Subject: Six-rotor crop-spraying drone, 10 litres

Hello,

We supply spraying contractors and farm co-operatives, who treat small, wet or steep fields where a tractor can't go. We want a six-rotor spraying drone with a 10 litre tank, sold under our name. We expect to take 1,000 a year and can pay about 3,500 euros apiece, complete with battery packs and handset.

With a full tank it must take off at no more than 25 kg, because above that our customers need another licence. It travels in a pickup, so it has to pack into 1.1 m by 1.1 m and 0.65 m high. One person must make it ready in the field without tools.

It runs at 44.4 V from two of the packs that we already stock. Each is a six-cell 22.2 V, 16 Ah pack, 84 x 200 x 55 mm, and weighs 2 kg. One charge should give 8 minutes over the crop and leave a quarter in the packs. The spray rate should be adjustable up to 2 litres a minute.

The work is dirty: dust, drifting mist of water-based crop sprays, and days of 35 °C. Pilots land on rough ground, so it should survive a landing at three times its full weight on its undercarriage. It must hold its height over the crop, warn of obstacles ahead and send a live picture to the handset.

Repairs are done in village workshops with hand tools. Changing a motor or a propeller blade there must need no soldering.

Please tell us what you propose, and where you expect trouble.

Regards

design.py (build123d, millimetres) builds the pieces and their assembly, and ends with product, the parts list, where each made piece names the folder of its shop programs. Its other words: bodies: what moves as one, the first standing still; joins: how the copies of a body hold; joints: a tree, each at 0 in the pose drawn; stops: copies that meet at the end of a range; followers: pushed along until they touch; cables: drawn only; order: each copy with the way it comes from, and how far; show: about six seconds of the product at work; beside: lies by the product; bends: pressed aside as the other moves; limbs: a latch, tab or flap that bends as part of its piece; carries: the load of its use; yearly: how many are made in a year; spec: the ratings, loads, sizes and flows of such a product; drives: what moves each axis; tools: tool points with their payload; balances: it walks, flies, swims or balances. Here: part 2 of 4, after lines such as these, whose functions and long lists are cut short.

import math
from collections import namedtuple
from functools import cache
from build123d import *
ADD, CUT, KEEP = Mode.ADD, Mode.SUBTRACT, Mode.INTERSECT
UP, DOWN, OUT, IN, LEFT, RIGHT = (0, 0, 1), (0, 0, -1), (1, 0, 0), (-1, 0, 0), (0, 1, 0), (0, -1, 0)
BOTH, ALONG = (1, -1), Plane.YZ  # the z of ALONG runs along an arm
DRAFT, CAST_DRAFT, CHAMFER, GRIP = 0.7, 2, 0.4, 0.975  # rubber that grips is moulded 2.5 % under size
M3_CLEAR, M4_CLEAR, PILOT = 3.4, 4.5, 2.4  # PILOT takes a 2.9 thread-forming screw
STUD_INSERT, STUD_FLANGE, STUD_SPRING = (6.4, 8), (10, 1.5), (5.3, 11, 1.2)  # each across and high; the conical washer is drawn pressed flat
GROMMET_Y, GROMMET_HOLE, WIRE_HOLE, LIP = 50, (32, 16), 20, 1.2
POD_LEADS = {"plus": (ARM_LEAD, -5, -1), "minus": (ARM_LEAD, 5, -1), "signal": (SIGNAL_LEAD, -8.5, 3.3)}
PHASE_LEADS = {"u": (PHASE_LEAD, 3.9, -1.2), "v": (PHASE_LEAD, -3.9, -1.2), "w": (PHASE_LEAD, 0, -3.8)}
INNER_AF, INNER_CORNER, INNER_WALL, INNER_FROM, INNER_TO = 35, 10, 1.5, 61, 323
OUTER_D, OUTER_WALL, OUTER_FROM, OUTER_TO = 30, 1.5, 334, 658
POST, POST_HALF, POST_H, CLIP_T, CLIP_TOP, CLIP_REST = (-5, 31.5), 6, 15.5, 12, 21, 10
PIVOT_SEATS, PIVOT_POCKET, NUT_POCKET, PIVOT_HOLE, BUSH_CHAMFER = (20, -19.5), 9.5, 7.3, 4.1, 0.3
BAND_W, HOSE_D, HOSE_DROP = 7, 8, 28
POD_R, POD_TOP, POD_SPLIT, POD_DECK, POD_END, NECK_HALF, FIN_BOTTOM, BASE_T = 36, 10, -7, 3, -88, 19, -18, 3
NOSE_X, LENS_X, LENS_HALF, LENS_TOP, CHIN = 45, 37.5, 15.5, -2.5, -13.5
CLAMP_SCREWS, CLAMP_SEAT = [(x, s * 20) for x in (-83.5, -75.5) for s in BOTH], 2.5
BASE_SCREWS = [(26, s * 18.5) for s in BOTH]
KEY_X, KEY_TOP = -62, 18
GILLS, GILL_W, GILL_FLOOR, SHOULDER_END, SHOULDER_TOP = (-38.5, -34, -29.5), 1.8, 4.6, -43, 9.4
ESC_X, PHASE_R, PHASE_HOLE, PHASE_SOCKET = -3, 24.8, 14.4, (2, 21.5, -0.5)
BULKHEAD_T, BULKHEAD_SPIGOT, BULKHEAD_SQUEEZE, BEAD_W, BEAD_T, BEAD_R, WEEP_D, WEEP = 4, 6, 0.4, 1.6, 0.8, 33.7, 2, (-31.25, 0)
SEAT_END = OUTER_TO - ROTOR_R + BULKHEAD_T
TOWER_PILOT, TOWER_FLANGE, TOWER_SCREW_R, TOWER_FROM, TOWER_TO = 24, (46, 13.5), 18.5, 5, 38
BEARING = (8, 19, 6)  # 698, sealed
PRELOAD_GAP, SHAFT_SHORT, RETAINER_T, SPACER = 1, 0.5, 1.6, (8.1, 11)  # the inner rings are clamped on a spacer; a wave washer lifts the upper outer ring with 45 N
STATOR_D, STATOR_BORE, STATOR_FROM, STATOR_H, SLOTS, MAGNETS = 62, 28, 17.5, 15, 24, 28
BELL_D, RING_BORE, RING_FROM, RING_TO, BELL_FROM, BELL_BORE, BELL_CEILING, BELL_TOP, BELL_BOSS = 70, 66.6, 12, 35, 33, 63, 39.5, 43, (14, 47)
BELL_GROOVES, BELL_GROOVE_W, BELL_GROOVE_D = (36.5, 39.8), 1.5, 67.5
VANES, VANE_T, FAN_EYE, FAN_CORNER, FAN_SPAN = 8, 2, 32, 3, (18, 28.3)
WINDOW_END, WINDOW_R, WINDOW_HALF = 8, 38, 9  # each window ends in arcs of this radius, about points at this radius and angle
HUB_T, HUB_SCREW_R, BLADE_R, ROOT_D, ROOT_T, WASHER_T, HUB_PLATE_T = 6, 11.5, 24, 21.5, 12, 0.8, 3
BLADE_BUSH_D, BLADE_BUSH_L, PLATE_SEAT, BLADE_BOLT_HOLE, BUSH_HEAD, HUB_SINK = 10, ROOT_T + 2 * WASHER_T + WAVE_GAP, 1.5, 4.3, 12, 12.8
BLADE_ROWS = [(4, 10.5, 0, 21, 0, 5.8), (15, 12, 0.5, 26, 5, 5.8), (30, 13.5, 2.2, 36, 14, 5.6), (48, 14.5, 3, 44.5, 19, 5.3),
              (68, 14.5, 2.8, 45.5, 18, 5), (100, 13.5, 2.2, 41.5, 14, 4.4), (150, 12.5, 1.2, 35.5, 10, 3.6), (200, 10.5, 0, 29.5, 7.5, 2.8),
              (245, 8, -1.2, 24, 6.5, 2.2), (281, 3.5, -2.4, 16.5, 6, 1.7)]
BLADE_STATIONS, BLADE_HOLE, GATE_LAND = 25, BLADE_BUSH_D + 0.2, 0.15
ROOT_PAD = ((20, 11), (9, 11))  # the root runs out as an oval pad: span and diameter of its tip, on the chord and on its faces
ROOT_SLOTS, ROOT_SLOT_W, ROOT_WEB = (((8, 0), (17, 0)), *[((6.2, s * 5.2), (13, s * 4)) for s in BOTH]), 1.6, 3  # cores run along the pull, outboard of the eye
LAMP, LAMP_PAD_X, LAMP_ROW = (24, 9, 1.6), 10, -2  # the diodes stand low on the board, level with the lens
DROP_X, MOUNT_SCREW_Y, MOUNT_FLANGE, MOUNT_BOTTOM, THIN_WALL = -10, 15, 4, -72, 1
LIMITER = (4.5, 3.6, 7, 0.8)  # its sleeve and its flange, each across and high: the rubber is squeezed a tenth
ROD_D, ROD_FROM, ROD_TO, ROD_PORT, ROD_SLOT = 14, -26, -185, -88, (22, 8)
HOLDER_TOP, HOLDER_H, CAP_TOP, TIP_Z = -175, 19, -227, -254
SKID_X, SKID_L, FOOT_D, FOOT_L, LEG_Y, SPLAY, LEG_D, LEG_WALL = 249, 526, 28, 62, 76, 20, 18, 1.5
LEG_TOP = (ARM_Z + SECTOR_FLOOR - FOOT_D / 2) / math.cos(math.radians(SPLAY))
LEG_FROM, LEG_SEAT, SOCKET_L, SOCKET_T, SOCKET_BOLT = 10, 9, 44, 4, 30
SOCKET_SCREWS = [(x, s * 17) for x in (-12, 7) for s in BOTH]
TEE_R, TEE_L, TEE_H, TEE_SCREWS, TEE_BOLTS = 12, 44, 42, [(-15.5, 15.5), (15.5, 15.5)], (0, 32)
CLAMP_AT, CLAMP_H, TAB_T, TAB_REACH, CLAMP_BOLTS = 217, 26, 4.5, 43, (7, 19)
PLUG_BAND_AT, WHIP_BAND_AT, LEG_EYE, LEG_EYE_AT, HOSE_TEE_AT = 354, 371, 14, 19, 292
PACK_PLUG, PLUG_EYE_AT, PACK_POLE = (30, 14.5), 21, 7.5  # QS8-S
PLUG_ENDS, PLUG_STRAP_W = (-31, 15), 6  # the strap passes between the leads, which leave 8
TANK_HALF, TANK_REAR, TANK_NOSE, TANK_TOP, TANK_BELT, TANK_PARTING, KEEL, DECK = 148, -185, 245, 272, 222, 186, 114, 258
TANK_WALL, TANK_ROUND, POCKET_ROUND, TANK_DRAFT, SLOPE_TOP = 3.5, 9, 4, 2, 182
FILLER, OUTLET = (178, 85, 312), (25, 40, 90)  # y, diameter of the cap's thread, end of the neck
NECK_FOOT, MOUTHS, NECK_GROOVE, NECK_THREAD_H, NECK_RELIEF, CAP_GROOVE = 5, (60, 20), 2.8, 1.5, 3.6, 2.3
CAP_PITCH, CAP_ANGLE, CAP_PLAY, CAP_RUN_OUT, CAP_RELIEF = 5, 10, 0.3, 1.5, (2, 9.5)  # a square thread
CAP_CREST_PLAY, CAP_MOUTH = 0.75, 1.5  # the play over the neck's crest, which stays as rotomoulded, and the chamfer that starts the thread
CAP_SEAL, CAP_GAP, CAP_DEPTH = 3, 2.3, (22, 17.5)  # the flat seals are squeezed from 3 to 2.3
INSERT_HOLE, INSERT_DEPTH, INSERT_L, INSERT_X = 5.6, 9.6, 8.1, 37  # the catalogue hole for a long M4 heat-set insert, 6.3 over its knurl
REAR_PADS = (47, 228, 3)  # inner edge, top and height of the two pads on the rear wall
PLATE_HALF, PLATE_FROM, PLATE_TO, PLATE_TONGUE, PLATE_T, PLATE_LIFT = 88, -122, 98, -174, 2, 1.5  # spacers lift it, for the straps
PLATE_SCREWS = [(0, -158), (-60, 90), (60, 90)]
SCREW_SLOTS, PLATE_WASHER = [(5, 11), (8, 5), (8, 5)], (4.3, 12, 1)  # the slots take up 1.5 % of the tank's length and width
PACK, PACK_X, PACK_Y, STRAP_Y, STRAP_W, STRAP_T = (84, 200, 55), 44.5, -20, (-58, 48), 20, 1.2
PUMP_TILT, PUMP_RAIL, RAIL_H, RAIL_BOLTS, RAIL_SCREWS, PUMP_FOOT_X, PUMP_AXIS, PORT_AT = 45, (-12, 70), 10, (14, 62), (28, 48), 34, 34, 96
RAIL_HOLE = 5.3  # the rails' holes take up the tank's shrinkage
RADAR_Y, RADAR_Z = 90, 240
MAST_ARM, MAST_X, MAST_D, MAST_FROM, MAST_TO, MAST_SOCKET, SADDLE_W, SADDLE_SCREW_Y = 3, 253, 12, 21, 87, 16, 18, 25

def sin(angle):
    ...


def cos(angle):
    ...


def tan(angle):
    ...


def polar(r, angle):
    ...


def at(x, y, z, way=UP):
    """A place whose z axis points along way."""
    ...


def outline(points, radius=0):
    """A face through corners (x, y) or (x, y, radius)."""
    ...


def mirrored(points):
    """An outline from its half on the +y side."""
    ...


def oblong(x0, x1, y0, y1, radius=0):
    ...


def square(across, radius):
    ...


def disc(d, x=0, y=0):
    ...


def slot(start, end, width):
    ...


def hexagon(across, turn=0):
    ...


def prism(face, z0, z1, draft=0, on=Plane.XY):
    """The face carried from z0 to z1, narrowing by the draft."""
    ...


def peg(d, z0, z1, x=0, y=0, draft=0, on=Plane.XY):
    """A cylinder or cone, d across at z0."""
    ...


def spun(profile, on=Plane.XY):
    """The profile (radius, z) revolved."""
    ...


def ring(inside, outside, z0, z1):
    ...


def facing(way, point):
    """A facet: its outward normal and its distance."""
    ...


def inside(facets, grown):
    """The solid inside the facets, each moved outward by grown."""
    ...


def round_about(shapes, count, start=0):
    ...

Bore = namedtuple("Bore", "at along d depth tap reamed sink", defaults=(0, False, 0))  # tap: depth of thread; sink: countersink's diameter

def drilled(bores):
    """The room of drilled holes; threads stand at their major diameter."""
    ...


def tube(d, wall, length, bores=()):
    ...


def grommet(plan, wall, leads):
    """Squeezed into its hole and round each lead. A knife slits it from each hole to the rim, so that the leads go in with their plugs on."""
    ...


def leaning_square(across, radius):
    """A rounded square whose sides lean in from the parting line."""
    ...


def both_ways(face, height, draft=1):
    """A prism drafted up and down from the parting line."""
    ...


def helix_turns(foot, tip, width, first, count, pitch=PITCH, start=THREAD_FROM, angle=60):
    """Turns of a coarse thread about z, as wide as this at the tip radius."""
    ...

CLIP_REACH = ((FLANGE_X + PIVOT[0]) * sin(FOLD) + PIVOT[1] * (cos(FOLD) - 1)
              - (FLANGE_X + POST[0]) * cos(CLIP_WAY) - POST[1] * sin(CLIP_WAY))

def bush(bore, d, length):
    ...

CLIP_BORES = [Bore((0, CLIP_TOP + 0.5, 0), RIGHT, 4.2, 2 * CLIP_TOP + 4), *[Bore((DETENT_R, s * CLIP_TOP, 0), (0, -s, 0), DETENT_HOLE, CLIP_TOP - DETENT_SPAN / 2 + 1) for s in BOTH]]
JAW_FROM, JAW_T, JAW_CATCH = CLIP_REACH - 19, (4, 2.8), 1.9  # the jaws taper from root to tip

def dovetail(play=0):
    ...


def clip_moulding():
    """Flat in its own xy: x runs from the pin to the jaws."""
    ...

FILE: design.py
def make_clip_jaw():
    """Jaws of unfilled nylon that snap over the folded neighbour's tube, and let go at about 30 N."""
    c, r, (root, tip) = CLIP_REACH, OUTER_D / 2, JAW_T
    nip = math.sqrt(r ** 2 - (r - JAW_CATCH) ** 2)
    side = [*dovetail()[::-1], (JAW_FROM, 16), (JAW_FROM + 2, 16), (JAW_FROM + 2, 9.5, 0.5), (c - 8, r + root - 0.4, 15), (c + 1.5, r + root - 0.3, 15), (c + nip + 1.2, r - JAW_CATCH + tip + 0.2, 2),
            (c + 13.5, r + 4, 1), (c + 15, r + 1.5, 1), (c + nip + 1.2, r - JAW_CATCH, 2), (c + 3, r - JAW_CATCH), (c + 3, 0)]
    with BuildPart() as part:
        add(both_ways(outline(mirrored(side)), CLIP_T / 2))
        add([peg(OUTER_D, -CLIP_T, CLIP_T, c), *[peg(2.4, s * CLIP_T / 2, s * 1.2, JAW_FROM - 0.8, draft=1) for s in BOTH]], mode=CUT)
    return part.part


def make_arm_clip():
    with BuildPart() as part:
        add(clip_moulding())
        add(drilled(CLIP_BORES), mode=CUT)
    return part.part


def band(around, hole, eye=(HOSE_D, HOSE_D), drop=HOSE_DROP, corner=None):
    """A rubber band with an eye hanging from it, round unless its corner is given."""
    (x, y), wall = (v / 2 for v in eye), 2.2
    with BuildPart() as part:
        add(prism(around, -BAND_W / 2, BAND_W / 2))
        add(prism(oblong(-x - wall, x + wall, -drop - y - wall, 0, y), -BAND_W / 2, BAND_W / 2))
        add([prism(face, -BAND_W, BAND_W) for face in (hole, oblong(-x, x, -drop - y, y - drop, corner) if corner else disc(2 * x, 0, -drop))], mode=CUT)
    return part.part


def make_inner_band():
    return band(square(INNER_AF + 4, INNER_CORNER + 2), square(INNER_AF * GRIP, INNER_CORNER * GRIP))


def make_outer_band():
    return band(disc(OUTER_D + 4), disc(OUTER_D * GRIP))


def make_whip_band():
    return band(disc(LEG_D + 5), disc(LEG_D * GRIP), [LEG_EYE * GRIP] * 2, LEG_EYE_AT)


def make_plug_band():
    """A channel on the leg's side keeps the plug's strap."""
    half = PLUG_STRAP_W / 2 + 0.3
    with BuildPart() as part:
        add(band(disc(LEG_D + 5), disc(LEG_D * GRIP), [v * GRIP for v in PACK_PLUG], PLUG_EYE_AT, 2))
        add(prism(oblong(-half, half, -PLUG_EYE_AT, PACK_PLUG[1] / 2 + STRAP_T + 0.2 - PLUG_EYE_AT), -BAND_W, BAND_W), mode=CUT)
    return part.part


# ---------------------------------------------------------------- rotor pods

POD_PLAN = [(NOSE_X, 8, 12), (NOSE_X - 3.5, 19, 5), (23, 26), (-22, 27.5), (-49, NECK_HALF, 30), (POD_END, NECK_HALF, 1)]
TOWER_SCREWS = [polar(TOWER_SCREW_R, 45 + 90 * k) for k in range(4)]
HUB_SCREWS = [polar(HUB_SCREW_R, 45 + 90 * k) for k in range(4)]
DECK_STOCK, CROWN_END, CLAMP_GAP, CLAMP_GAP_TO, GATE_FLAT = 0.4, -36.4, 0.4, -46.5, 35.7
HOUSING_BORES = [*[Bore((x, y, CLAMP_SEAT), DOWN, M3_CLEAR, CLAMP_SEAT - POD_SPLIT + 1) for x, y in CLAMP_SCREWS],
                 *[Bore((x, y, POD_SPLIT), UP, 3, 10, 7.5) for x, y in BASE_SCREWS], Bore((KEY_X, 0, KEY_TOP), DOWN, 3, 8, 6)]
BASE_BORES = [*[Bore((x, y, POD_SPLIT - CLAMP_GAP), DOWN, 3, 10, 8) for x, y in CLAMP_SCREWS],
              *[Bore((x, y, POD_SPLIT), DOWN, M3_CLEAR, 8) for x, y in BASE_SCREWS],
              *[Bore((DROP_X, s * MOUNT_SCREW_Y, FIN_BOTTOM), UP, 3, 9, 7) for s in BOTH], Bore((*WEEP, POD_SPLIT), DOWN, WEEP_D, BASE_T + 1)]


def ear_plan(side):
    (x0, y), (x1, _) = CLAMP_SCREWS[0], CLAMP_SCREWS[2]
    return oblong(POD_END + 0.2, x1 + 4.5, side * (y - 4.5), side * (y + 4), 3)


def tube_way(start=POD_END - 1):
    """The housing's seat for the arm tube: half round, open downward."""
    r, stop = OUTER_D / 2, SEAT_END
    to_stop = prism(oblong(start - 2, stop + (r - POD_SPLIT + 1) * tan(1.5), -30, 30), POD_SPLIT - 1, r + 1, 1.5)
    return [s & to_stop for s in (peg(OUTER_D, start, stop + 2, on=ALONG), prism(outline([(-r, 0), (r, 0), (r + 0.5, POD_SPLIT - 1), (-r - 0.5, POD_SPLIT - 1)]), start, stop + 2, on=ALONG))]


def lens_notch(end=NOSE_X + 2):
    return prism(oblong(LENS_X, end, -LENS_HALF, LENS_HALF), POD_SPLIT, LENS_TOP, CAST_DRAFT)


def shoulders():
    """They blend the drum into the neck, and each has three gills."""
    bevels = [facing((-0.3, s * 0.95, 1.1), (-35, s * 23, GILL_FLOOR + 0.8)) for s in BOTH]
    bounds = inside([*bevels, facing((-1, 0, 0.2), (SHOULDER_END, 0, 1)), facing(OUT, (-20, 0, 0))], 0)
    gills = [prism(oblong(x - GILL_W / 2, x + GILL_W / 2, -POD_R, POD_R), SHOULDER_TOP + 0.1, GILL_FLOOR, 3) for x in GILLS]
    return (prism(outline(mirrored(POD_PLAN)), POD_SPLIT, SHOULDER_TOP, 1.5) & bounds).cut(*gills)


@cache
def housing_casting(stock=DECK_STOCK):
    r = OUTER_D / 2
    with BuildPart() as part:
        add(peg(2 * POD_R, POD_SPLIT, POD_TOP + stock, draft=1.5))
        add(prism(outline(mirrored(POD_PLAN)), POD_SPLIT, 1, 1.5))
        nose = prism(outline(mirrored([*POD_PLAN[:3], (17, 26)])), POD_SPLIT, POD_TOP - 1, 1.5)
        add(nose - prism(outline([(NOSE_X + 1, 3.5), (NOSE_X + 1, 12), (NOSE_X - 20, 12)]), -30, 30, on=Plane.XZ))
        add(spun([(0, POD_END), (r + 1.3, POD_END), (r + 2.1, POD_END + 2), (r + 2.1, -27), (0, -27)], ALONG)
            & prism(outline([(POD_END + 0.3, 0), (-28, 0), (-28, POD_TOP + stock), (CROWN_END, POD_TOP + stock), (CROWN_END - 0.5, 20), (POD_END + 0.8, 20)]), -30, 30, on=Plane.XZ))
        add(shoulders())
        add(prism(oblong(POD_END + 0.9, -37, -6, 6, 1), r - 1, KEY_TOP, 12))
        add([prism(ear_plan(s), POD_SPLIT, CLAMP_SEAT, 1.5) for s in BOTH])
        add(peg(2 * (POD_R - 3), POD_SPLIT, POD_TOP - POD_DECK, draft=CAST_DRAFT), mode=CUT)
        add(prism(outline(mirrored([(NOSE_X - 3, 7), (NOSE_X - 6, 14.5), (27, 14.5)]), 1.5), POD_SPLIT, 2.5, CAST_DRAFT), mode=CUT)
        add(prism(outline(mirrored([(-23, 22.5), (SEAT_END - 1, r - 0.3)]), 1.5), POD_SPLIT, -1.5, CAST_DRAFT), mode=CUT)
        add(tube_way(), mode=CUT)
        add(prism(oblong(-46, -26, -r + 2, r - 2, 1), POD_SPLIT, POD_TOP - POD_DECK - 1, CAST_DRAFT), mode=CUT)
        add([peg(8.5, POD_TOP - 2, POD_SPLIT, x, y, CAST_DRAFT) for x, y in BASE_SCREWS])
        add(lens_notch(), mode=CUT)
        add([peg(TOWER_PILOT - 0.8, POD_TOP - POD_DECK, POD_TOP + 1, draft=3), peg(PHASE_HOLE, POD_TOP - POD_DECK, POD_TOP + 1, 0, -PHASE_R, 3)], mode=CUT)
    return part.part


def make_pod_housing():
    with BuildPart() as part:
        add(housing_casting(0))
        add(peg(TOWER_PILOT, POD_TOP - POD_DECK, POD_TOP), mode=CUT)
        add([*drilled(HOUSING_BORES), *[peg(M3_CLEAR, POD_TOP - POD_DECK, POD_TOP, x, y) for x, y in TOWER_SCREWS]], mode=CUT)
    return part.part


def base_cradle(start=POD_END - 1):
    return peg(OUTER_D, start, SEAT_END + 2, on=ALONG) & prism(oblong(start - 2, SEAT_END + 1, -30, 30), 0, -OUTER_D / 2 - 1, CAST_DRAFT)


def base_notch():
    return prism(oblong(LENS_X, NOSE_X + 2, -LENS_HALF, LENS_HALF), CHIN - 0.1, POD_SPLIT + 0.1, 1)


def bead_grooves():
    """Under the housing's wall on each side, from the bulkhead to the lens."""
    x = SEAT_END - BULKHEAD_T / 2
    rear, front = [(x, 12), (x, 17.3), polar(BEAD_R, 134)], [polar(BEAD_R, 50), (27, 22), (38, 17.6), (LENS_X + 2, LENS_HALF - 0.5)]
    way = Wire([*Wire.make_polygon(rear, close=False).edges(), Edge.make_three_point_arc(rear[-1], (0, BEAD_R), front[0]), *Wire.make_polygon(front, close=False).edges()])
    groove = prism(Face(way.offset_2d(BEAD_W / 2)), POD_SPLIT - BEAD_T, POD_SPLIT)
    return [groove, groove.mirror(Plane.XZ)]


@cache
def base_casting():
    under = POD_SPLIT - BASE_T
    plan = outline(mirrored([*[p[:2] for p in POD_PLAN[:2]], *POD_PLAN[2:]]))
    fins = [prism(oblong(x - 1.2, x + 1.2, -half, half, 1.1), under + 0.5, FIN_BOTTOM, 3)
            for x in [-67 + 5.5 * k for k in range(16)]
            for half in [max(NECK_HALF, NECK_HALF + (x + 49) * 0.3 if x < -22 else 0, math.sqrt(max(POD_R ** 2 - (abs(x) + 1.2) ** 2, 0))) - 0.8]]
    with BuildPart() as part:
        add([peg(2 * POD_R, POD_SPLIT, under, draft=CAST_DRAFT) & prism(oblong(-50, 50, -GATE_FLAT, GATE_FLAT), POD_SPLIT, under, CAST_DRAFT), prism(plan, POD_SPLIT, under, CAST_DRAFT)])
        add(fins)
        add(peg(OUTER_D + 5, POD_END, -38, on=ALONG) & prism(oblong(POD_END + 0.3, -38.3, -30, 30), under + 1, -30, CAST_DRAFT))
        add([prism(ear_plan(s), POD_SPLIT, under - 3, CAST_DRAFT) for s in BOTH])
        add([peg(9, under + 0.5, FIN_BOTTOM, DROP_X, s * MOUNT_SCREW_Y, 3) for s in BOTH])
        add(prism(outline(mirrored([(NOSE_X - 1, 8), (NOSE_X - 4, 18.5), (23, 25.5), (20, 25.5)])), under + 0.5, CHIN, CAST_DRAFT))
        add(prism(oblong(LENS_X - 6, LENS_X - 3, -7, 7, 1), POD_SPLIT - 0.5, POD_SPLIT + 8, CAST_DRAFT))
        add([base_notch(), base_cradle()], mode=CUT)
        add(bead_grooves(), mode=CUT)
        add(prism(oblong(POD_END - 1, CLAMP_GAP_TO, -40, 40), POD_SPLIT - CLAMP_GAP, POD_SPLIT + 1), mode=CUT)
    return part.part


def make_pod_base():
    with BuildPart() as part:
        add(base_casting())
        add(drilled(BASE_BORES), mode=CUT)
    return part.part


def lens_room():
    return prism(outline(mirrored([(NOSE_X - 2, 7.6, 8), (NOSE_X - 3.8, LENS_HALF - 2.4, 0.5), (LENS_X - 1, LENS_HALF - 2.4)])), LENS_TOP, CHIN + 2, 1)


def lens_form():
    return prism(outline(mirrored([(NOSE_X, 8, 10), (NOSE_X - 2.3, LENS_HALF - 0.4, 1), (LENS_X + 0.3, LENS_HALF - 0.4, 0.5)])), LENS_TOP - 0.05, CHIN, DRAFT)


def make_pod_lens():
    with BuildPart() as part:
        add(lens_form())
        add(lens_room(), mode=CUT)
    return part.part


def make_pod_sealant():
    """One bead: it fills both grooves and beds the lens's sides and floor. It is peeled off and renewed when the pod is opened."""
    with BuildPart() as part:
        add([lens_notch(), base_notch() & prism(square(120, 0), CHIN, POD_SPLIT)])
        add(bead_grooves())
        add(prism(oblong(POD_END, NOSE_X - 4, -POD_R, POD_R), CHIN, LENS_TOP - 0.05), mode=KEEP)
        add([lens_form(), lens_room(), peg(OUTER_D + 2 * BULKHEAD_SQUEEZE, POD_END, SEAT_END, on=ALONG)], mode=CUT)
    return part.part


def make_bulkhead():
    """Its spigot stops the arm tube, and its flange is squeezed between housing and base. It is slit like the grommets."""
    r, bore = OUTER_D / 2 + BULKHEAD_SQUEEZE, OUTER_D - 2 * OUTER_WALL
    with BuildPart() as part:
        add([peg(2 * r, 0, BULKHEAD_T), prism(outline([(-r, 0), (r, 0), (r + 0.4, POD_SPLIT), (-r - 0.4, POD_SPLIT)]), 0, BULKHEAD_T)])
        add(spun([(bore / 2 - 2.2, 0), (bore / 2 / GRIP, 0), (bore / 2 / GRIP, 1.5 - BULKHEAD_SPIGOT), (bore / 2 - 0.5, -BULKHEAD_SPIGOT), (bore / 2 - 2, -BULKHEAD_SPIGOT)]))
        add([peg(d * GRIP, 0, BULKHEAD_T, x, y) for d, x, y in POD_LEADS.values()], mode=CUT)
    return part.part


def make_phase_grommet():
    """Its lips are cut back for the pod's wall and the bearing tower's flange."""
    with BuildPart() as part:
        add(grommet(lambda grown: disc(PHASE_HOLE + 2 * grown), POD_DECK, PHASE_LEADS))
        add(peg(2 * POD_R - 7.2, -LIP, POD_DECK + LIP, 0, PHASE_R), mode=KEEP)
        add(peg(TOWER_FLANGE[0] + 0.2, POD_DECK, POD_DECK + LIP, 0, PHASE_R), mode=CUT)
    return part.part


def make_lamp_board():
    with BuildPart() as part:
        with BuildSketch():
            Rectangle(*LAMP[:2])
        extrude(amount=LAMP[2])
    return part.part


TOWER_BORES = [Bore((x, y, POD_TOP), UP, 3, 7, 5) for x, y in TOWER_SCREWS]
TOWER_WAIST, TOWER_COLLAR, TOWER_STEM, TOWER_SPIGOT = 16.5, 31, STATOR_BORE - 0.04, TOWER_PILOT - 0.03
FIXED_SEAT, SLIDING_SEAT = BEARING[1] - 0.01, BEARING[1] + 0.01  # the lower bearing takes the lift on its shoulder; the upper one floats
SPACER_L = TOWER_TO - TOWER_FROM - 2 * BEARING[2]


def make_tower():
    fixed, sliding, pilot, stem, (flange, top) = FIXED_SEAT / 2, SLIDING_SEAT / 2, TOWER_SPIGOT / 2, TOWER_STEM / 2, TOWER_FLANGE
    low, high, c = TOWER_FROM + BEARING[2], TOWER_TO - BEARING[2] - PRELOAD_GAP, CHAMFER
    with BuildPart() as part:
        add(spun([(fixed + c, TOWER_FROM), (pilot - c, TOWER_FROM), (pilot, TOWER_FROM + c), (pilot, POD_TOP), (flange / 2, POD_TOP), (flange / 2, top),
                  (TOWER_COLLAR / 2, top), (TOWER_COLLAR / 2, STATOR_FROM), (stem, STATOR_FROM), (stem, TOWER_TO - c), (stem - c, TOWER_TO), (sliding + c, TOWER_TO),
                  (sliding, TOWER_TO - c), (sliding, high), (TOWER_WAIST / 2, high), (TOWER_WAIST / 2, low), (fixed, low), (fixed, TOWER_FROM + c)]))
        add(drilled(TOWER_BORES), mode=CUT)
    return part.part


def make_bearing_spacer():
    return bush(*SPACER, SPACER_L)


BELL_BORES = [Bore((x, y, BELL_TOP), DOWN, 3, 7, 5) for x, y in HUB_SCREWS]
BELL_SPIGOT, BELL_PILOT, BELL_SEAT = RING_BORE - 0.05, BELL_BOSS[0] - 0.04, BEARING[0] - 0.04
FAN_FROM, FAN_TO = BELL_GROOVES[0], BELL_GROOVES[1] + BELL_GROOVE_W
FAN_CORNERS = mirrored([polar(r, 180 / VANES - math.degrees(math.asin((VANE_T / 2 + FAN_CORNER) / r))) for r in FAN_SPAN])  # centres of a channel's round corners
WINDOW_ENDS = [polar(WINDOW_R, s * WINDOW_HALF) for s in BOTH]


def fan_channel():
    a, b, c, d = FAN_CORNERS
    return Face(Wire([Edge.make_line(d, a), Edge.make_line(a, b), Edge.make_three_point_arc(b, (FAN_SPAN[1], 0), c), Edge.make_line(c, d)]).offset_2d(FAN_CORNER))


def fan_window():
    return Face(Wire([Edge.make_three_point_arc(WINDOW_ENDS[0], (WINDOW_R, 0), WINDOW_ENDS[1])]).offset_2d(WINDOW_END))


@cache
def make_bell():
    """The rotor's top; its spigot is glued into the magnet ring. With ring and shaft it is then balanced to G6.3, by putty inside its rim."""
    r, spigot, pilot, seat, boss_top, c = BELL_D / 2, BELL_SPIGOT / 2, BELL_PILOT / 2, BELL_SEAT / 2, BELL_BOSS[1], CHAMFER
    with BuildPart() as part:
        add(spun([(BELL_BORE / 2, BELL_FROM), (spigot - c, BELL_FROM), (spigot, BELL_FROM + c), (spigot, RING_TO), (r, RING_TO), (r, BELL_TOP - c), (r - c, BELL_TOP),
                  (pilot, BELL_TOP), (pilot, boss_top - c), (pilot - c, boss_top), (seat, boss_top), (seat, BELL_CEILING),
                  (FAN_EYE / 2, BELL_CEILING), (FAN_EYE / 2, FAN_FROM), (BELL_BORE / 2, FAN_FROM, 0.4)]))
        add([ring(BELL_GROOVE_D, BELL_D + 1, z, z + BELL_GROOVE_W) for z in BELL_GROOVES], mode=CUT)
        add(round_about([prism(fan_channel(), BELL_FROM, FAN_TO)], VANES), mode=CUT)
        add(round_about([prism(fan_window(), z, z + BELL_GROOVE_W) for z in BELL_GROOVES], VANES), mode=CUT)
        add(drilled(BELL_BORES), mode=CUT)
    return part.part


SHAFT_HEAD, SHAFT_CHAMFER, SHAFT_END = (11, 1.5), 0.3, TOWER_FROM + SHAFT_SHORT
SHAFT_BORE = Bore((0, 0, SHAFT_END), UP, 4, 12, 9)


def make_shaft():
    """The bell lifts against its head; the bearings sit on it with a light push, j5. It ends short, so that the retainer clamps the inner rings."""
    r, (head, thick), seat, c = BEARING[0] / 2, SHAFT_HEAD, BELL_BOSS[1], SHAFT_CHAMFER
    with BuildPart() as part:
        add(spun([(0, SHAFT_END), (r - c, SHAFT_END), (r, SHAFT_END + c), (r, seat), (head / 2, seat), (head / 2, seat + thick - c), (head / 2 - c, seat + thick), (0, seat + thick)]))
        add(drilled([SHAFT_BORE]), mode=CUT)
    return part.part


HUB_PLAN = mirrored([(BLADE_R + 9, 9, 8), (17, 9, 8), (10, 14, 8), (-10, 14, 8), (-17, 9, 8), (-BLADE_R - 9, 9, 8)])
HUB_BORES = [*[Bore((x, y, HUB_T), DOWN, M3_CLEAR, HUB_T + 1) for x, y in HUB_SCREWS], *[Bore((s * BLADE_R, 0, 0), UP, BLADE_BUSH_D, HUB_T + 4, reamed=True, sink=HUB_SINK) for s in BOTH]]
HUB_PLATE_PLAN = mirrored([(BLADE_R + 8, 7, 5), (-BLADE_R - 8, 7, 5)])
BUSH_TOP = HUB_T + BLADE_BUSH_L + PLATE_SEAT

BUSH_BORE = Bore((0, 0, BUSH_TOP), DOWN, 4, 14, 11.5)
BUSH_SEAT, BUSH_RUN = BLADE_BUSH_D + 0.025, BLADE_BUSH_D - 0.04
# diameter and height above the hub's underside: running face, seat and countersunk head
BUSH_PROFILE = [(BUSH_RUN - 2 * BUSH_CHAMFER, BUSH_TOP), (BUSH_RUN, BUSH_TOP - BUSH_CHAMFER), (BUSH_RUN, HUB_T), (BUSH_SEAT, HUB_T - 0.3),
                *[(d, (HUB_SINK - d) / 2) for d in (BUSH_SEAT, BUSH_HEAD)], (BUSH_HEAD, 0.1)]


def make_blade_bush():
    with BuildPart() as part:
        add(spun([(0, BUSH_TOP), *[(d / 2, z) for d, z in BUSH_PROFILE], (0, BUSH_PROFILE[-1][1])]))
        add(drilled([BUSH_BORE]), mode=CUT)
    return part.part


def make_hub():
    with BuildPart() as part:
        extrude(outline(HUB_PLAN), HUB_T)
        add([peg(BELL_BOSS[0], 0, HUB_T), *drilled(HUB_BORES)], mode=CUT)
    return part.part


def make_hub_plate():
    with BuildPart() as part:
        extrude(outline(HUB_PLATE_PLAN), HUB_PLATE_T)
        add([peg(d, 0, depth, s * BLADE_R) for d, depth in ((BLADE_BUSH_D, PLATE_SEAT), (BLADE_BOLT_HOLE, HUB_PLATE_T)) for s in BOTH], mode=CUT)
    return part.part


def evenly(rows, count):
    """Rows at even steps of their first number, on smooth curves that don't overshoot the given ones."""
    rates = [[(v - u) / (b[0] - a[0]) for u, v in zip(a, b)] for a, b in zip(rows, rows[1:])]
    slopes = [rates[0], *[[2 * p * q / (p + q) if p * q > 0 else 0 for p, q in zip(a, b)] for a, b in zip(rates, rates[1:])], rates[-1]]
    even = []
    for n in range(count):
        x = rows[0][0] + (rows[-1][0] - rows[0][0]) * n / (count - 1)
        k = max(i for i, row in enumerate(rows[:-1]) if row[0] <= x)
        h = rows[k + 1][0] - rows[k][0]
        t = (x - rows[k][0]) / h
        even.append([(1 - t) ** 2 * ((1 + 2 * t) * a + t * h * p) + t * t * ((3 - 2 * t) * b + (t - 1) * h * q) for a, b, p, q in zip(rows[k], rows[k + 1], slopes[k], slopes[k + 1])])
    return even


def on_chord(row, share, lift, hand):
    """A point of a blade's section: so far back along its chord, and so far above it."""
    span, ahead, above, chord, pitch, _ = row
    return Vector(span, hand * (ahead - share * chord * cos(pitch)), above - share * chord * sin(pitch) + lift)


def aerofoil(row, hand):
    thick, tail = row[5], 0.4 + max(0, 30 - row[0]) * 0.05
    upper = 0.5 + 0.22 * min(1, (row[0] - BLADE_ROWS[0][0]) / 40)
    shape = [(0.03, 0.46), (0.12, 0.82), (0.3, 1), (0.55, 0.84), (0.8, 0.45), (1, 0)]
    side = lambda share: [on_chord(row, u, math.copysign(tail + (thick * abs(share) - tail) * h * (1 if u > 0.1 else 0.8), share), hand) for u, h in shape]
    points = [*side(upper)[::-1], on_chord(row, 0, 0, hand), *side(upper - 1)]
    steps = [0, 2, 4.4, 6.8, 8.6, 9.6, 10.3, 11, 12, 13.8, 16.2, 18.6, 20.6]
    return Wire([Edge.make_spline(points, parameters=steps), Edge.make_line(points[-1], points[0])])


BLADE_BORES = [Bore((0, 0, -ROOT_T / 2), UP, BLADE_HOLE, ROOT_T + 2, sink=BLADE_HOLE + 1)]


def egg(d, span, tip, z):
    """Round the pivot, and round a smaller circle further out."""
    a = math.degrees(math.acos((d - tip) / 2 / span))
    root = [Vector(*polar(d / 2, b), z) for b in (a, 180, -a)]
    end = [Vector(span, 0, z) + Vector(*polar(tip / 2, b)) for b in (-a, 0, a)]
    return Wire([Edge.make_three_point_arc(*root), Edge.make_line(root[-1], end[0]), Edge.make_three_point_arc(*end), Edge.make_line(end[-1], root[0])])


@cache
def blade_moulding(hand):
    """Hand 1 turns anticlockwise, seen from above. The eye is solid. Blades are paired by their moment, and the heavier one's tip is trimmed until they agree within 3 g mm."""
    r, h, (waist, face) = ROOT_D / 2, ROOT_T / 2, ROOT_PAD
    with BuildPart() as part:
        add(Solid.make_loft([aerofoil(row, hand) for row in evenly(BLADE_ROWS, BLADE_STATIONS)]))
        add(Solid.make_loft([egg(ROOT_D - 0.6, *face, -h), egg(ROOT_D, *waist, 0), egg(ROOT_D - 0.6, *face, h)], ruled=True))
        add(prism(oblong(-r - 1, GATE_LAND - r, -r, r), -h, h), mode=CUT)
        add([peg(BLADE_HOLE - 0.2, s * h, 0, draft=0.6) for s in BOTH], mode=CUT)
        add([prism(slot(*ends, ROOT_SLOT_W), s * h, s * ROOT_WEB / 2, 1) for ends in ROOT_SLOTS for s in BOTH], mode=CUT)
    return part.part


def blade(hand):
    with BuildPart() as part:
        add(blade_moulding(hand))
        add(drilled(BLADE_BORES), mode=CUT)
    return part.part


def make_blade_ccw():
    return blade(1)


def make_blade_cw():
    return blade(-1)


# ---------------------------------------------------------------- drop nozzles

SLIT, EAR_T = 2.6, 4.5


def make_drop_mount():
    seat = FIN_BOTTOM - MOUNT_FLANGE
    with BuildPart() as part:
        add(prism(outline(mirrored([(15, 9, 8), (5, 21, 4), (-5, 21, 4), (-15, 9, 8)])), FIN_BOTTOM, seat))
        add(spun([(0, seat), (11.5, seat), (10, MOUNT_BOTTOM, 1), (0, MOUNT_BOTTOM)]))
        add([peg(ROD_D * GRIP, ROD_FROM, MOUNT_BOTTOM), peg(8, FIN_BOTTOM, ROD_FROM), *[peg(LIMITER[0], FIN_BOTTOM, seat, 0, s * MOUNT_SCREW_Y) for s in BOTH]], mode=CUT)
    return part.part


def make_drop_rod():
    """The hose comes in through a slot under the mount."""
    with BuildPart() as part:
        add(tube(ROD_D, THIN_WALL, ROD_FROM - ROD_TO))
        with BuildSketch(Plane.YZ), Locations((0, ROD_PORT - ROD_TO)):
            SlotOverall(*ROD_SLOT, rotation=90)
        extrude(amount=-ROD_D, mode=CUT)
    return part.part


def slit_collar(d, height, wall):
    """A collar with two ears toward +x, still solid: collar_room cores its bore under size and parts the ears."""
    with BuildPart() as part:
        add(peg(d + 2 * wall, 0, height, draft=DRAFT))
        add(prism(oblong(0, d / 2 + wall + 8.5, -SLIT / 2 - EAR_T, SLIT / 2 + EAR_T, 1.5), 0, height, DRAFT))
    return part.part


def collar_room(d, height):
    return [peg(d - 0.3, 0, height, draft=DRAFT), prism(oblong(0, d + 12, -SLIT / 2, SLIT / 2), 0, height, DRAFT)]


def ear_face(z):
    return SLIT / 2 + EAR_T - z * tan(DRAFT) + 0.02


HOLDER_BOLT = (ROD_D / 2 + 7, HOLDER_H / 2 + 2)
HOLDER_BORES = [Bore((0, 0, 0), UP, ROD_D, HOLDER_H + 1), Bore((HOLDER_BOLT[0], 7, HOLDER_BOLT[1]), RIGHT, M3_CLEAR, 14)]


def holder_moulding():
    with BuildPart() as part:
        add(slit_collar(ROD_D, HOLDER_H, 3.2))
        add(prism(square(23, 5), 0, 3, 2))
        add(collar_room(ROD_D, HOLDER_H), mode=CUT)
    return part.part


def make_nozzle_holder():
    with BuildPart() as part:
        add(holder_moulding())
        add(drilled(HOLDER_BORES), mode=CUT)
    return part.part


# ---------------------------------------------------------------- landing gear

LEG_L = LEG_TOP - LEG_SEAT - LEG_FROM
LEG_BORES = [Bore((LEG_D / 2, 0, TEE_BOLTS[1] - LEG_FROM), IN, M3_CLEAR, LEG_D + 1), Bore((0, LEG_D / 2, LEG_TOP - SOCKET_BOLT - LEG_FROM), RIGHT, M3_CLEAR, LEG_D + 1)]
SKID_BORES = [Bore((LEG_D / 2, 0, SKID_L / 2 + s * LEG_Y), IN, M3_CLEAR, LEG_D + 1) for s in BOTH]
UNDERSIDE = Plane.XY.rotated((0, SPLAY, 0))  # the body's underside, as a leg socket sees it
SOCKET_PAD = LEG_D / 2 + 4
SOCKET_BORES = [Bore((0, 0, -SOCKET_L), UP, LEG_D + 0.1, SOCKET_L - LEG_SEAT), Bore((0, SOCKET_PAD + 1, -SOCKET_BOLT), RIGHT, M3_CLEAR, 2 * SOCKET_PAD + 2),
                *[Bore(tuple(UNDERSIDE.from_local_coords((x, y, 0))), tuple(-UNDERSIDE.z_dir), M4_CLEAR, SOCKET_T + 0.2) for x, y in SOCKET_SCREWS]]


def make_leg():
    return tube(LEG_D, LEG_WALL, LEG_L, LEG_BORES)


def make_skid():
    return tube(LEG_D, LEG_WALL, SKID_L, SKID_BORES)


def socket_moulding():
    with BuildPart() as part:
        add(peg(LEG_D + 7.2, 8, -SOCKET_L, draft=DRAFT))
        add(prism(oblong(-3.4, 3.4, -SOCKET_PAD - 0.45, SOCKET_PAD + 0.45, 1), 8, -SOCKET_L + 4, DRAFT))
        add(prism(oblong(-18, -5, -1.6, 1.6), 8, -32, DRAFT) & prism(outline([(-18, 8), (-18, 1), (-11, -30), (-5, -30), (-5, 8)]), -2, 2, on=Plane.XZ))
        add(prism(oblong(-18.7, 13.7, -23.5, 23.5, 4), 8, -14, DRAFT) & prism(square(90, 0), 1, -SOCKET_T, on=UNDERSIDE))
        add(prism(square(90, 0), 0, 30, on=UNDERSIDE), mode=CUT)
        add(peg(LEG_D - 0.3, -SOCKET_L, -LEG_SEAT, draft=DRAFT), mode=CUT)
        add(peg(LEG_D - 2, 8, -LEG_SEAT, draft=1), mode=CUT)
    return part.part


def make_leg_socket():
    with BuildPart() as part:
        add(socket_moulding())
        add(drilled(SOCKET_BORES), mode=CUT)
    return part.part


TEE_GAP, TEE_SEAT = 0.4, 6


def make_tee_half():
    """The skid runs along x and the leg up y; two of these close round them."""
    with BuildPart() as part:
        add(spun([(0, -TEE_L / 2), (TEE_R - 0.5, -TEE_L / 2 + 0.3), (TEE_R, -TEE_L / 2 + 1), (TEE_R, TEE_L / 2 - 1), (TEE_R - 0.5, TEE_L / 2 - 0.3), (0, TEE_L / 2)], Plane.YZ))
        add(spun([(0, 0), (TEE_R - 0.2, 0), (TEE_R - 0.2, TEE_H - 1), (TEE_R - 0.7, TEE_H - 0.3), (0, TEE_H)], Plane.ZX))
        add(prism(outline([(-20.5, 4), (20.5, 4), (20.5, 19, 4), (9, 30), (-9, 30), (-20.5, 19, 4)]), 0, TEE_SEAT, 2))
        add([peg(8, 0, TEE_R + 0.5, 0, y, 2) for y in TEE_BOLTS])
        add(prism(square(120, 0), TEE_GAP, -20), mode=CUT)
        add([peg(LEG_D, -TEE_L, TEE_L, on=Plane.YZ), peg(LEG_D, LEG_FROM - 0.2, TEE_H + 1, on=Plane.ZX)], mode=CUT)
        add([peg(M3_CLEAR, 0, TEE_R + 1, x, y) for x, y in [*TEE_SCREWS, *[(0, y) for y in TEE_BOLTS]]], mode=CUT)
    return part.part


FOOT_END = 4


def make_foot():
    r = FOOT_D / 2
    with BuildPart() as part:
        add(spun([(0, 0), (r, 0, 4), (r, FOOT_L - 5), (r - 2.5, FOOT_L), (LEG_D / 2 * GRIP, FOOT_L), (LEG_D / 2 * GRIP, FOOT_END), (0, FOOT_END)]))
    return part.part


CLAMP_BOLT_X = LEG_D / 2 + 7.5
CLAMP_BORES = [Bore((0, 0, 0), UP, LEG_D, CLAMP_H + 1), *[Bore((CLAMP_BOLT_X, 7, z), RIGHT, M3_CLEAR, 14) for z in CLAMP_BOLTS]]


def clamp_moulding():
    with BuildPart() as part:
        add(slit_collar(LEG_D, CLAMP_H, 3.6))
        add(prism(outline(mirrored([(0, 12), (-TAB_REACH - 7, 9, 7)])), 0, TAB_T, 2))
        add([prism(oblong(-23, -7, s * 5.5, s * 8.5, 1), 0, CLAMP_H - 10, DRAFT) for s in BOTH])
        add([*collar_room(LEG_D, CLAMP_H), peg(M4_CLEAR, 0, TAB_T, -TAB_REACH)], mode=CUT)
    return part.part


def make_tank_clamp():
    with BuildPart() as part:
        add(clamp_moulding())
        add(drilled(CLAMP_BORES), mode=CUT)
    return part.part


# ---------------------------------------------------------------- antenna mast

SADDLE_EAR, DISH_T = 6, 3


def saddle_channel():
    return prism(leaning_square(INNER_AF + 0.5, INNER_CORNER), -SADDLE_W, SADDLE_W, on=ALONG) & prism(square(90, 0), INNER_AF / 2, -1)


def saddle(socket):
    half = INNER_AF / 2
    with BuildPart() as part:
        add(prism(leaning_square(INNER_AF + 7, INNER_CORNER + 3.5), 0, SADDLE_W / 2, on=ALONG))
        add(prism(leaning_square(INNER_AF + 7, INNER_CORNER + 3.5), 0, -SADDLE_W / 2, on=ALONG))
        add(prism(oblong(-6, 6, -SADDLE_SCREW_Y - 4.5, SADDLE_SCREW_Y + 4.5, 3), 0, SADDLE_EAR, 2))
        if socket:
            add(peg(MAST_D + 5.5, half + 1, MAST_FROM + MAST_SOCKET, draft=1))
        add(prism(oblong(-SADDLE_W / 2, SADDLE_W / 2, -40, 40), 0, 40, 1), mode=KEEP)
        add(prism(square(90, 0), TEE_GAP, -1), mode=CUT)
        add(saddle_channel(), mode=CUT)
        add([peg(M3_CLEAR, 0, SADDLE_EAR, 0, s * SADDLE_SCREW_Y) for s in BOTH], mode=CUT)
        if socket:
            add(peg(MAST_D + 0.55, MAST_FROM + MAST_SOCKET, MAST_FROM, draft=DRAFT), mode=CUT)
    return part.part


def make_mast_saddle():
    return saddle(True)


def make_mast_strap():
    return saddle(False)


def make_mast():
    return tube(MAST_D, THIN_WALL, MAST_TO - MAST_FROM)


def make_mast_dish():
    with BuildPart() as part:
        add(spun([(0, DISH_T), (26, DISH_T), (25.6, 0.6), (9.5, 0, 1), (8.2, -8), (MAST_D / 2 + 0.15, -8), (MAST_D / 2 + 0.05, 0), (0, 0)]))
    return part.part


# ---------------------------------------------------------------- tank

def facet(a, b, c):
    """The plane through three corners, facing away from the tank's middle: (normal, distance)."""
    normal = (Vector(b) - Vector(a)).cross(Vector(c) - Vector(a)).normalized()
    normal *= math.copysign(1, normal.dot(Vector(a) - Vector(0, 0, TANK_PARTING)))
    return normal, normal.dot(Vector(a))


def wall_facet(a, b, way, lean=TANK_DRAFT, z=TANK_PARTING):
    """A wall through two corners of the plan at z, leaning in above (way 1) or below (-1)."""
    out = facet((*a, z), (*b, z), (*a, z + 1))[0]
    normal = out * cos(lean) + Vector(0, 0, way * sin(lean))
    return normal, normal.dot(Vector(*a, z))


def pocket(facets, grown):
    solid = inside(facets, grown)
    return solid.fillet(POCKET_ROUND + grown, solid.edges())


def side_to_side(facets):
    return [*facets, *[(Vector(-n.X, n.Y, n.Z), d) for n, d in facets if abs(n.X) > 1e-6]]


TANK_PLAN = [(0, TANK_REAR), (72, TANK_REAR), (TANK_HALF, -100), (TANK_HALF, 122), (62, TANK_NOSE), (0, TANK_NOSE)]
SLOPE = Plane((0, TANK_REAR, SLOPE_TOP), x_dir=IN, z_dir=(0, -sin(PUMP_TILT), -cos(PUMP_TILT)))  # its y runs down the slope
REAR_FACE, NOSE_FACE = wall_facet(*TANK_PLAN[:2], 1), wall_facet(*TANK_PLAN[4:], 1)


def leg_place(side, y):
    """Origin on the skid's axis, z up the leg, x outboard."""
    return Pos(side * SKID_X, y, FOOT_D / 2) * Rot(0, 0, 90 - 90 * side) * Rot(0, -SPLAY, 0)


LEGS = [leg_place(side, s * LEG_Y) for side in BOTH for s in (-1, 1)]


def on_wall(face, x, z):
    normal, distance = face
    return at(x, (distance - normal.Z * z) / normal.Y, z, normal)


# Each insert's place on the tank's skin, z pointing out of the tank
CLAMP_INSERTS = [leg * at(-TAB_REACH, 0, CLAMP_AT + TAB_T, DOWN) for leg in LEGS]
PLATE_INSERTS = [at(x, y, DECK) for x, y in PLATE_SCREWS]
RAIL_INSERTS = [SLOPE.location * Pos(s * INSERT_X, y) for s in BOTH for y in RAIL_BOLTS]
RADAR_INSERTS = [*[on_wall(NOSE_FACE, s * INSERT_X, RADAR_Z) for s in BOTH], *[at(s * INSERT_X, RADAR_Y, KEEL, DOWN) for s in BOTH]]
SPARE_INSERTS = [on_wall(REAR_FACE, s * INSERT_X, z) for s in BOTH for z in (245, 195)]
TANK_INSERTS = CLAMP_INSERTS + PLATE_INSERTS + RAIL_INSERTS + RADAR_INSERTS + SPARE_INSERTS
FILLER_CAP = Pos(0, FILLER[0], FILLER[2] + CAP_GAP)
OUTLET_CAP = Pos(0, OUTLET[0], OUTLET[2] - CAP_GAP) * Rot(180, 0, 0)


def z_of(place):
    return Plane(place).z_dir


def insert_pocket(grown):  # cored by a removable pin for a heat-set insert, as the mould holds none to be moulded in
    """A blind hole; grown by the wall, the boss that melts over its core pin and fills out at its root."""
    r, depth = INSERT_HOLE / 2 + 0.96 * grown, INSERT_DEPTH + grown
    root = [(r + grown, -0.3 * grown), (r, -1.3 * grown)] if grown else []
    return spun([(0, 0), (r + grown, 0), *root, (r, -depth, grown), (0, -depth)])


def clamp_notches():
    """The facets of pockets in the tank's underside, whose ceilings bear on the clamps' tabs."""
    notches = []
    for place in CLAMP_INSERTS:
        seat, side = place.position, math.copysign(1, place.position.X)
        notches.append([facing(-z_of(place), seat), facing((-side, 0, 0.06), seat - Vector(side * 16, 0, 0)), facing((side, 0, 0), (side * 190, 0, 0)), facing(DOWN, (0, 0, 120)),
                        *[facing((-side * 0.04, s, 0.04), seat + Vector(0, s * 13.5, 0)) for s in BOTH]])
    return notches


def tank_form(skin):
    """The tank's outside (skin 0) or its room (skin = wall)."""
    walls = [wall_facet(a, b, way) for a, b in zip(TANK_PLAN, TANK_PLAN[1:]) for way in BOTH if way > 0 or a[0]]
    corners = [facet((70, TANK_REAR, SLOPE_TOP), (TANK_HALF, -100, 170), (52, TANK_REAR + SLOPE_TOP - KEEL, KEEL)),
               facet((TANK_HALF, 0, 170), (TANK_HALF, 9, 170), (52, 0, KEEL)),
               facet((TANK_HALF, 122, 170), (62, TANK_NOSE, SLOPE_TOP), (52, 130, KEEL)),
               facet((0, 130, KEEL), (9, 130, KEEL), (0, TANK_NOSE, SLOPE_TOP)),
               facet((TANK_HALF - 1, 0, TANK_BELT), (TANK_HALF - 1, 9, TANK_BELT), (119, 0, TANK_TOP)),
               facet((84, -170, TANK_BELT + 18), (138, -108, TANK_BELT + 18), (84, -152, TANK_TOP))]
    sides = side_to_side([*walls, *corners, facing(SLOPE.z_dir, SLOPE.origin), facing(UP, (0, 0, TANK_TOP)), facing(DOWN, (0, 0, KEEL))])
    hull = inside(sides, -TANK_ROUND)
    edge, ledge, proud = REAR_PADS
    pad = inside([*[(n, d + (proud if n == REAR_FACE[0] else -1)) for n, d in sides], facing((-1, -1, 0.1), (edge, TANK_REAR, SLOPE_TOP)), facing((0, -1, 1), (0, TANK_REAR, ledge)),
                  facing(LEFT, (0, TANK_REAR + 40, 0)), facing(IN, (edge - 20, 0, 0))], -TANK_ROUND).offset_3d([], TANK_ROUND - skin, kind=Kind.ARC)
    lid = facing(UP, (0, 0, 320))
    deck = pocket(side_to_side([facing(DOWN, (0, 0, DECK)), facing((1, 0, -0.5), (PLATE_HALF + 5, 0, DECK)), facing((0, 1, -0.5), (0, PLATE_TO + 6, DECK)), facing(RIGHT, (0, -230, 0)), lid]), skin)
    flank = pocket([facing((0.3, 0, -1), (124, 0, 232)), facing((-1, 0, -0.25), (118, 0, 232)), facing(OUT, (190, 0, 0)), lid, *[facing((0, s, -0.3), (0, s * 36, 232)) for s in BOTH]], skin)
    out, along = facet((72, TANK_REAR, 0), (TANK_HALF, -100, 0), (72, TANK_REAR, 1))[0], Vector(TANK_HALF - 72, -100 - TANK_REAR, 0).normalized()
    middle = Vector(116, -136, 200)
    scallop = pocket([facing(-out * 0.8 - Vector(UP), middle - out * 7), facing(-out - Vector(0, 0, 0.07), middle - out * 7), facing(out, middle + out * 30), lid,
                       *[facing(along * s - out * 0.5 - Vector(0, 0, 0.06), middle + along * s * 17) for s in BOTH]], skin)
    (fy, wide, top), (oy, narrow, low) = ((y, d / 2, z) for y, d, z in (FILLER, OUTLET))
    with BuildPart() as part:
        add(hull.offset_3d([], TANK_ROUND - skin, kind=Kind.ARC))
        add([pad, pad.mirror(Plane.YZ)])
        add([deck, *round_about([flank], 2), scallop, scallop.mirror(Plane.YZ), *[pocket(notch, skin) for notch in clamp_notches()]], mode=CUT)
        add(Pos(0, fy) * Rot(0, 0, 100) * spun([(0, TANK_TOP - 8), (wide + 13 - skin * 1.4, TANK_TOP - 8), (wide - skin, TANK_TOP + NECK_FOOT - skin * 0.4), (wide - skin, top - skin, skin * 0.6), (0, top - skin)]))
        add(Pos(0, oy) * Rot(0, 0, 100) * spun([(0, KEEL + 8), (narrow + 13 - skin * 1.4, KEEL + 8), (narrow - skin, KEEL - NECK_FOOT + skin * 0.4), (narrow - skin, low + skin, skin * 0.6), (0, low + skin)]))
        add([place * insert_pocket(skin) for place in TANK_INSERTS], mode=CUT)
    return part.part


def neck_turns(depth):
    """Where a neck's groove ends, below its cap's ceiling, and how many turns lead there."""
    return -depth - CAP_RUN_OUT, math.ceil((depth + CAP_RUN_OUT) / CAP_PITCH)


@cache
def make_tank():  # the necks' threads are milled, not moulded in split collars
    """The wall runs unbroken behind the inserts."""
    with BuildPart() as part:
        add(tank_form(0))
        add(tank_form(TANK_WALL), mode=CUT)
        for cap, (_, d, _), mouth, depth in zip((FILLER_CAP, OUTLET_CAP), (FILLER, OUTLET), MOUTHS, CAP_DEPTH):
            (end, turns), root = neck_turns(depth), d / 2 - NECK_THREAD_H
            add([cap * peg(mouth, 0, -CAP_GAP - TANK_WALL - 1), cap * Rot(0, 0, 100) * ring(2 * root - 0.2, d + 1, end - NECK_RELIEF / 2, end + NECK_RELIEF / 2)], mode=CUT)
            for turn in helix_turns(d / 2 + 0.3, root, NECK_GROOVE, 0, turns, CAP_PITCH, end, CAP_ANGLE):
                add(cap * turn, mode=CUT)
    return part.part


BREATHER_D, BREATHER_WALL = 5, (3.5, 6.5)
ELBOW_THREAD, ELBOW_PITCH, ELBOW_BOSS = 13.2, 1.337, 8  # G1/4
CAP_THREAD_DEPTH = NECK_THREAD_H - CAP_PLAY
FILLER_SEAL, OUTLET_SEAL = ((d - 2 * CAP_THREAD_DEPTH + 0.1, width) for (_, d, _), width in ((FILLER, 8), (OUTLET, 6)))  # diameter and width


def cap_shell(thread, depth, grips, reach):
    """A screw cap, its ceiling at z = 0, cored under the thread's size."""
    r, core = thread / 2, thread / 2 - CAP_THREAD_DEPTH - 0.1
    with BuildPart() as part:
        add(spun([(0, 3), (r + 3, 3, 2), (r + 3.4, -depth), (core, -depth), (core - depth * tan(0.55), 0), (0, 0)]))
        add(round_about([prism(oblong(r + 1, r + reach, -1.3, 1.3, 0.8), -depth, 1, 0.8)], grips))
    return part.part


def threaded_cap(moulding, thread, depth):
    """The thread, its relief, and behind them the seal's seat."""
    bore, root, (a, b), (end, turns) = thread / 2 - CAP_THREAD_DEPTH, thread / 2 + CAP_CREST_PLAY, CAP_RELIEF, neck_turns(depth)
    with BuildPart() as part:
        add(moulding)
        add(Rot(0, 0, 100) * spun([(0, 0), (bore, 0), (bore, -a), (root + 0.3, -a), (root + 0.3, -b), (bore, -b), (bore, CAP_MOUTH - depth), (bore + CAP_MOUTH, -depth), (0, -depth)]), mode=CUT)
        for turn in helix_turns(bore - 0.3, root, CAP_GROOVE, 0, turns - 1, CAP_PITCH, end - CAP_PITCH / 2, CAP_ANGLE):
            add(turn, mode=CUT)
    return part.part


def filler_cap_moulding():
    with BuildPart() as part:
        add(cap_shell(FILLER[1], CAP_DEPTH[0], 18, 8))
        add([peg(30, 2, BREATHER_WALL[1], draft=8), *round_about([prism(oblong(13, 40, -1.2, 1.2, 1), 2.5, 5, 3)], 3)])
        add([peg(24, 0, BREATHER_WALL[0], draft=8), peg(BREATHER_D, 0, BREATHER_WALL[1])], mode=CUT)
    return part.part


def outlet_cap_moulding():
    with BuildPart() as part:
        add(cap_shell(OUTLET[1], CAP_DEPTH[1], 12, 5.5))
        add(peg(ELBOW_THREAD + 6, 2, ELBOW_BOSS, draft=2))
        add(peg(ELBOW_THREAD - 1.8, 0, ELBOW_BOSS, draft=0.55), mode=CUT)
    return part.part


def make_filler_cap():  # its thread is cut on the lathe, not by an unscrewing core
    return threaded_cap(filler_cap_moulding(), FILLER[1], CAP_DEPTH[0])


def make_outlet_cap():
    with BuildPart() as part:
        add(threaded_cap(outlet_cap_moulding(), OUTLET[1], CAP_DEPTH[1]))
        add(peg(ELBOW_THREAD, 0, ELBOW_BOSS), mode=CUT)
    return part.part


def make_filler_seal():
    return tube(*FILLER_SEAL, CAP_SEAL)


def make_outlet_seal():
    return tube(*OUTLET_SEAL, CAP_SEAL)


PLATE_PLAN = [(y, x, r) for x, y, r in mirrored([(PLATE_TONGUE, 19, 6), (PLATE_FROM, 34, 8), (PLATE_FROM, PLATE_HALF + 3, 8), (PLATE_TO, PLATE_HALF + 3, 8)])]
STRAP_X = PACK_X + PACK[0] / 2
PLATE_SLOTS = [*[oblong(x - 1.9, x + 1.9, y - STRAP_W / 2 - 2, y + STRAP_W / 2 + 2, 1.8) for x in (-STRAP_X - 0.2, STRAP_X + 0.2) for y in STRAP_Y],
               *[oblong(-3.2, 3.2, y - STRAP_W / 2 - 2, y + STRAP_W / 2 + 2, 2) for y in STRAP_Y],
               *[Pos(s * 42, y) * Rot(0, 0, s * 25) * oblong(-24, 24, -2.5, 2.5, 2.4) for s in BOTH for y in range(-94, 70, 18)],
               *[Pos(*place) * oblong(-x / 2, x / 2, -y / 2, y / 2, 2.4) for place, (x, y) in zip(PLATE_SCREWS, SCREW_SLOTS)],
               Pos(*PLATE_SCREWS[0]) * (disc(24) - disc(17) & outline([(0, 0), polar(20, 220), (0, -20), polar(20, 320)])).face()]


def make_battery_plate():
    with BuildPart() as part:
        extrude(outline(PLATE_PLAN), PLATE_T)
        add([prism(p, 0, PLATE_T) for p in PLATE_SLOTS], mode=CUT)
    return part.part


def make_pump_rail():
    """Symmetric about its middle, so that it serves both sides; the pump's feet lie inboard, at -x."""
    half, mid = (PUMP_RAIL[1] - PUMP_RAIL[0]) / 2, sum(RAIL_BOLTS) / 2
    foot = PUMP_FOOT_X - INSERT_X
    with BuildPart() as part:
        add(prism(oblong(-13, 8, -half - 8, half + 8, 3), 0, RAIL_H, 2))
        add(prism(oblong(-10.3, 5.3, -half - 5.3, half + 5.3, 1), 0, RAIL_H - 2.5, 2), mode=CUT)
        add([peg(14, RAIL_H - 1, 0, 0, y - mid, 2) for y in RAIL_BOLTS] + [peg(7, RAIL_H - 1, 0, foot, y - mid, 2) for y in RAIL_SCREWS])
        add([s for y in RAIL_BOLTS for s in (peg(9.5, RAIL_H, 4, 0, y - mid, 2), peg(RAIL_HOLE, 0, RAIL_H, 0, y - mid))], mode=CUT)
        add([peg(PILOT, RAIL_H, 0, foot, y - mid) for y in RAIL_SCREWS], mode=CUT)
    return part.part


# ---------------------------------------------------------------- standard parts

HEADS = {"ISO4762": {3: (5.5, 3, 2.5), 4: (7, 4, 3)}, "ISO7380": {3: (5.7, 1.65, 2), 4: (7.6, 2.2, 2.5), 5: (9.5, 2.75, 3)}, "TAPPING": {2.9: (5.5, 2.4, 2)}, "ISO4026": {3: (3, 3, 1.5)}}


@cache
def make_screw(name):
    kind, size = name.split()
    d, length = (float(v) for v in size.lstrip("M").split("x"))
    (across, high, key), r, c = HEADS[kind][d], d / 2, d * 0.12
    tip = [(0, -length), (0.3, -length), (r, -length + 0.8 * d)] if kind == "TAPPING" else [(0, -length), (r - c, -length), (r, -length + c)]
    head = {"ISO4762": [(r, 0), (across / 2, 0), (across / 2, high - 0.3), (across / 2 - 0.3, high), (0, high)],
            "ISO7380": [(r, 0), (across / 2, 0), (across / 2, 0.15 * high), (0.45 * across, 0.45 * high), (0.23 * across, high), (0, high)],
            "TAPPING": [(r, 0), (across / 2, 0), (across / 2, 1.4), (1.8, high), (0, high)],
            "ISO4026": [(r, 0), (0, 0)]}[kind]
    with BuildPart() as part:
        add(spun(tip + head))
        add(prism(hexagon(key), head[-1][1], head[-1][1] - 0.55 * high), mode=CUT)
    return part.part


def make_lock_nut(d):
    across, hexagon_h, high = {3: (5.5, 2.4, 4), 4: (7, 3.2, 5)}[d]
    with BuildPart() as part:
        add([prism(hexagon(across), 0, hexagon_h), peg(across - 0.4, hexagon_h, high, draft=14)])
        add(peg(d, 0, high), mode=CUT)
    return part.part


def make_washer(bore, across, thick):
    return tube(across, (across - bore) / 2, thick)


def make_grooved_pin(d, length):
    """Three grooves raise ridges along its middle third."""
    r, a, b = d / 2, length / 3, 2 * length / 3
    with BuildPart() as part:
        add(spun([(0, 0), (r - 0.2, 0), (r, 0.6), (r, a), (r + 0.04, a + 1), (r + 0.04, b - 1), (r, b), (r, length - 0.6), (r - 0.2, length), (0, length)]))
        add(round_about([prism(outline([(r - 0.4, 0), (r + 0.2, -0.4), (r + 0.2, 0.4)]), a + 1, b - 1)], 3), mode=CUT)
    return part.part


def make_rivet(d, grip):
    head = [(0.875 * d, 0), (0.76 * d, 0.3 * d), (0.44 * d, 0.52 * d), (0, 0.6 * d)]
    with BuildPart() as part:
        add(spun([(d / 2, 0), *head, *[(r, -grip - z) for r, z in head[::-1]], (d / 2, -grip)]))
    return part.part


def make_stud_insert():
    """Its flange is the face that the tab is clamped on."""
    with BuildPart() as part:
        add([peg(STUD_INSERT[0] + 0.05, 0, -STUD_INSERT[1], draft=DRAFT), peg(STUD_FLANGE[0], 0, STUD_FLANGE[1])])
        add(peg(5, STUD_FLANGE[1], -STUD_INSERT[1]), mode=CUT)
    return part.part
